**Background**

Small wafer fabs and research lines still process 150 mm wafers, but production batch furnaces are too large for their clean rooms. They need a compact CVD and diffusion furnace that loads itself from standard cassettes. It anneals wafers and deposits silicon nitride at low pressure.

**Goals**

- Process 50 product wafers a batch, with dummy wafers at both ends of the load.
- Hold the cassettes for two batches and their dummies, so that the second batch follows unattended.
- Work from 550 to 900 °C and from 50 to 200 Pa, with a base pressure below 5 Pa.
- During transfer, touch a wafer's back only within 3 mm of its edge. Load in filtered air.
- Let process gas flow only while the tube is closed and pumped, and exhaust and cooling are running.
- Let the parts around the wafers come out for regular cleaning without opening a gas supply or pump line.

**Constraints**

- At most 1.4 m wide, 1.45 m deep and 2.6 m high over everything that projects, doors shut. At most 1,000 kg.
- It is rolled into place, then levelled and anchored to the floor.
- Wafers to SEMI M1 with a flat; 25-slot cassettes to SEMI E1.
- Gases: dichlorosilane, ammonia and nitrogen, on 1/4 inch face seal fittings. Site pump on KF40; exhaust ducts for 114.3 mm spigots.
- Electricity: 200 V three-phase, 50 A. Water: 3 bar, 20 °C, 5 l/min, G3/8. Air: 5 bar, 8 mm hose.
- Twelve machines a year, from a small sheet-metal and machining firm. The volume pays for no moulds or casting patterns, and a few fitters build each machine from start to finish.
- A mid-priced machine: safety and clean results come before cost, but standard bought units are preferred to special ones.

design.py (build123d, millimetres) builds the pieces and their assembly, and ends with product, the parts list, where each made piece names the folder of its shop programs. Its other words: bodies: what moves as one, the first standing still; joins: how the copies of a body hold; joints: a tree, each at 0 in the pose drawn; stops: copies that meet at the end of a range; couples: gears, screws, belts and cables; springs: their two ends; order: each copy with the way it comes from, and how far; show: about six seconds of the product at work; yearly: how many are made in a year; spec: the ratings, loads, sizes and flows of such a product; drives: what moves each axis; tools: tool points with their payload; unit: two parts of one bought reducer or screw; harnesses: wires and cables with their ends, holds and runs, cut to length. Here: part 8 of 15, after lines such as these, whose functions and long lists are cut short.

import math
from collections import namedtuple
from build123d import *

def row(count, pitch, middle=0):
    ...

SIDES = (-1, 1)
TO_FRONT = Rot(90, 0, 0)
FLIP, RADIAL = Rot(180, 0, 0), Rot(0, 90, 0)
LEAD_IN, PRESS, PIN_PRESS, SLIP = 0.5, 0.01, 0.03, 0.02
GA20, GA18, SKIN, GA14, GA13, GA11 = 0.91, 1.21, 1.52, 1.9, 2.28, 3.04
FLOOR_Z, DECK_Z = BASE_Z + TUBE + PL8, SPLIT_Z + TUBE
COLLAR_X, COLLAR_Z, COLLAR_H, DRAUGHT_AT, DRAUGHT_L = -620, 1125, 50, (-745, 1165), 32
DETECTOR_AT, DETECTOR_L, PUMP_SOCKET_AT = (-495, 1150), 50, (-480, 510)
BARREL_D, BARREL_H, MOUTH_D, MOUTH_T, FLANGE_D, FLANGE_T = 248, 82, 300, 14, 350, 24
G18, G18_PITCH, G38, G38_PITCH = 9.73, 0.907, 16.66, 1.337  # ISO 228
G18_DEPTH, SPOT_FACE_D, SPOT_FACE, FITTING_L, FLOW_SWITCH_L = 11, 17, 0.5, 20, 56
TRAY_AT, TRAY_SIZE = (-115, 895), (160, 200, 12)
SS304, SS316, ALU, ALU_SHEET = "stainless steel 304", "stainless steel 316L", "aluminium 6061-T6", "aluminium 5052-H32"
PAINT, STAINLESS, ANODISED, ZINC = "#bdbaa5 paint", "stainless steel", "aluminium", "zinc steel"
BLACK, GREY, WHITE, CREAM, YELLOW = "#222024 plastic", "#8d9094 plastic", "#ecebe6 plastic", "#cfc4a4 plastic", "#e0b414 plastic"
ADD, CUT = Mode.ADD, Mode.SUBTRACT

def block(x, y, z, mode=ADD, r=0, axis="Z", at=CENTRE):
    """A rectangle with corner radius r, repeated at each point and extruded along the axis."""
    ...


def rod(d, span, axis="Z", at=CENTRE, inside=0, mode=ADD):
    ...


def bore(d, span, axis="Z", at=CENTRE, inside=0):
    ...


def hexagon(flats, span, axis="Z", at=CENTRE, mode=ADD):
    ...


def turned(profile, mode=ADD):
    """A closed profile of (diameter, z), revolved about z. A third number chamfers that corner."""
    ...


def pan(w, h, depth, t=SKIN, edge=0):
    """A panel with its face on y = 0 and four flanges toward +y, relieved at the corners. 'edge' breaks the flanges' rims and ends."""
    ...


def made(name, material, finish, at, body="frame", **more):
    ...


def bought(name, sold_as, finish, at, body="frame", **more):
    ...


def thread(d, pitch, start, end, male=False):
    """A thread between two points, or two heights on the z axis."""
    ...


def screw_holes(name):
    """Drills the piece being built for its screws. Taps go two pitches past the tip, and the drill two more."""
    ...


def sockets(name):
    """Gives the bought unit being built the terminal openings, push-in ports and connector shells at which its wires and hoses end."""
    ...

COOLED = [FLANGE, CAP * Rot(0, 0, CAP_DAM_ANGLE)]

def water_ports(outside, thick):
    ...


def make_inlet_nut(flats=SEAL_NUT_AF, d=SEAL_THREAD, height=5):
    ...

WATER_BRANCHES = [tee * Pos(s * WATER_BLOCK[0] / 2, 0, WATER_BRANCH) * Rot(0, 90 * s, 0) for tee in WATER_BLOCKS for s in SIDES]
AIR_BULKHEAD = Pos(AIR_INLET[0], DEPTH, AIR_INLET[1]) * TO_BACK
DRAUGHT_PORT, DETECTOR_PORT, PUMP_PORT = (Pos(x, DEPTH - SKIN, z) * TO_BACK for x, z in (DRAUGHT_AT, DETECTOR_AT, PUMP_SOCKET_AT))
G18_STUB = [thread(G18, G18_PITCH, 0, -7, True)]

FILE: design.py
@bought("Water fitting", "stainless compression fitting G1/8 with ferrules and insert for 8 mm hose", STAINLESS,
        [part * port for part, d in zip(COOLED, (FLANGE_D, MOUTH_D)) for port in water_ports(d, FLANGE_T)], ["frame", "cap"], grams=22, threads=G18_STUB)
def make_water_fitting():
    with BuildPart() as p:
        turned([(0, -7), (G18, -7), (G18, 0), (13.5, 0), (13.5, FITTING_L), (0, FITTING_L)])
        hexagon(14, (0, 7))
        hexagon(14, (10, FITTING_L))
        bore(6, (-7, FITTING_L))
    return p.part

@bought("Flow switch", "water flow switch 0.5 to 4 l/min with needle valve, 24 V, G1/8 to 8 mm hose", GREY, WATER_BRANCHES[2:], grams=160, threads=G18_STUB)
def make_flow_switch():
    with BuildPart() as p:
        turned([(0, -7), (G18, -7), (G18, 0), (14, 0), (14, FLOW_SWITCH_L), (0, FLOW_SWITCH_L)])
        block(24, (-12, 24), (6, FLOW_SWITCH_L - 12), r=3)
        bore(6, (-7, FLOW_SWITCH_L))
        sockets("Flow switch")
    return p.part


@bought("Water valve", "solenoid water valve, normally open, 24 V 4 W, G1/8 to 8 mm hose", GREY,
        [branch * Rot(0, 0, -90 * s) for branch, s in zip(WATER_BRANCHES, SIDES)], grams=170, threads=G18_STUB)
def make_water_valve():
    """Shut only when a leak is sensed, so that the seals stay cooled through a power cut."""
    with BuildPart() as p:
        turned([(0, -7), (G18, -7), (G18, 0), (14, 0), (14, FLOW_SWITCH_L), (0, FLOW_SWITCH_L)])
        block(22, (-11, 11), (6, FLOW_SWITCH_L - 12), r=3)
        rod(20, (-42, -11), "Y", [(0, 25)])  # coil
        bore(6, (-7, FLOW_SWITCH_L))
        sockets("Water valve")
    return p.part


@made("Drip tray", SS304, STAINLESS, Pos(*TRAY_AT, FLOOR_Z) * TO_FRONT)
def make_drip_tray():
    """Bedded in silicone under the water fittings of flange and cap."""
    with BuildPart() as p:
        pan(*TRAY_SIZE, GA20)  # its corners are welded shut
    return p.part


@bought("Leak sensor", "optical water leak sensor 24 V on adhesive mount", BLACK, Pos(TRAY_AT[0] - 20, TRAY_AT[1], FLOOR_Z + GA20), grams=20)
def make_leak_sensor():
    with BuildPart() as p:
        turned([(0, 0), (30, 0), (30, 22, 2), (0, 22)])
    return p.part


@bought("Air inlet", "push-in bulkhead union M16 for 8 mm hose", STAINLESS, AIR_BULKHEAD, grams=30, threads=[thread(16, 1, 0, -22, True)])
def make_air_inlet():
    with BuildPart() as p:
        rod(16, (-22, 12))
        hexagon(19, (0, 6))
        bore(6, (-22, 12))
    return p.part


@bought("Draught switch", "through-wall differential pressure switch 20 to 300 Pa, M16 x 1, 24 V", GREY, DRAUGHT_PORT, grams=90,
        threads=[thread(16, 1, 0, 10, True)])
def make_draught_switch():
    """Compares the gas compartment with the room, and opens if the exhaust fails."""
    with BuildPart() as p:
        turned([(0, -DRAUGHT_L), (40, -DRAUGHT_L, 2), (40, -16), (56, -16, 2), (56, 0, 2), (16, 0), (16, 10, LEAD_IN), (5, 10), (5, -4), (0, -4)])
        sockets("Draught switch")
    return p.part


@bought("Gas detector", "toxic gas detector with HCl and NH3 cells and a fail-safe relay, 24 V 3 W, M16 x 1 stud", YELLOW, DETECTOR_PORT, grams=260,
        threads=[thread(16, 1, 0, 10, True)])
def make_gas_detector():
    """Beside the exhaust collar, where the air of the gas compartment and the scavenger leaves."""
    with BuildPart() as p:
        turned([(0, -DETECTOR_L), (64, -DETECTOR_L, 2), (64, 0, 2), (16, 0), (16, 10, LEAD_IN), (0, 10)])
        rod(20, (-DETECTOR_L - 12, -DETECTOR_L), at=[(x, -12) for x in row(2, 26)])  # cells
        sockets("Gas detector")
    return p.part


@bought("Pump socket", "M12 bulkhead coupler, M16 x 1, for the pump's running contact", STAINLESS, PUMP_PORT, grams=25, threads=[thread(16, 1, 0, 10, True)])
def make_pump_socket():
    with BuildPart() as p:
        turned([(0, -12), (16, -12), (16, 10, LEAD_IN), (12, 10), (12, 20), (10, 20), (10, 12), (0, 12)])
        hexagon(19, (-6, 0))
        sockets("Pump socket")
    return p.part


@bought("Air inlet nut", "bulkhead nut M16 x 1", STAINLESS,
        [AIR_BULKHEAD * Pos(0, 0, -SKIN) * FLIP, *(port * Pos(0, 0, SKIN) for port in (DRAUGHT_PORT, DETECTOR_PORT, PUMP_PORT))], grams=6,
        threads=[thread(16, 1, 0, 5)])
def make_air_inlet_nut():
    return make_inlet_nut(21, 16)


def eared_unit(name, w, h, depth, fins=0):
    """A box on a back plate that has a screw ear at top and bottom, with a row of terminals at each end of its face."""
    with BuildPart() as p:
        block(w, h + 28, (0, 3), r=2)
        block(w, h, (3, depth))
        block(w - 8, 12, (depth - 12, depth), CUT, at=[(0, y) for y in row(2, h - 12)])
        if fins:
            block(w / 2, h, 4, CUT, axis="Y", at=[(x, 38 + 7 * k) for x in row(2, w) for k in range(fins)])
        sockets(name)
        screw_holes(name)
    return p.part


UNIT_SCREWS = {}
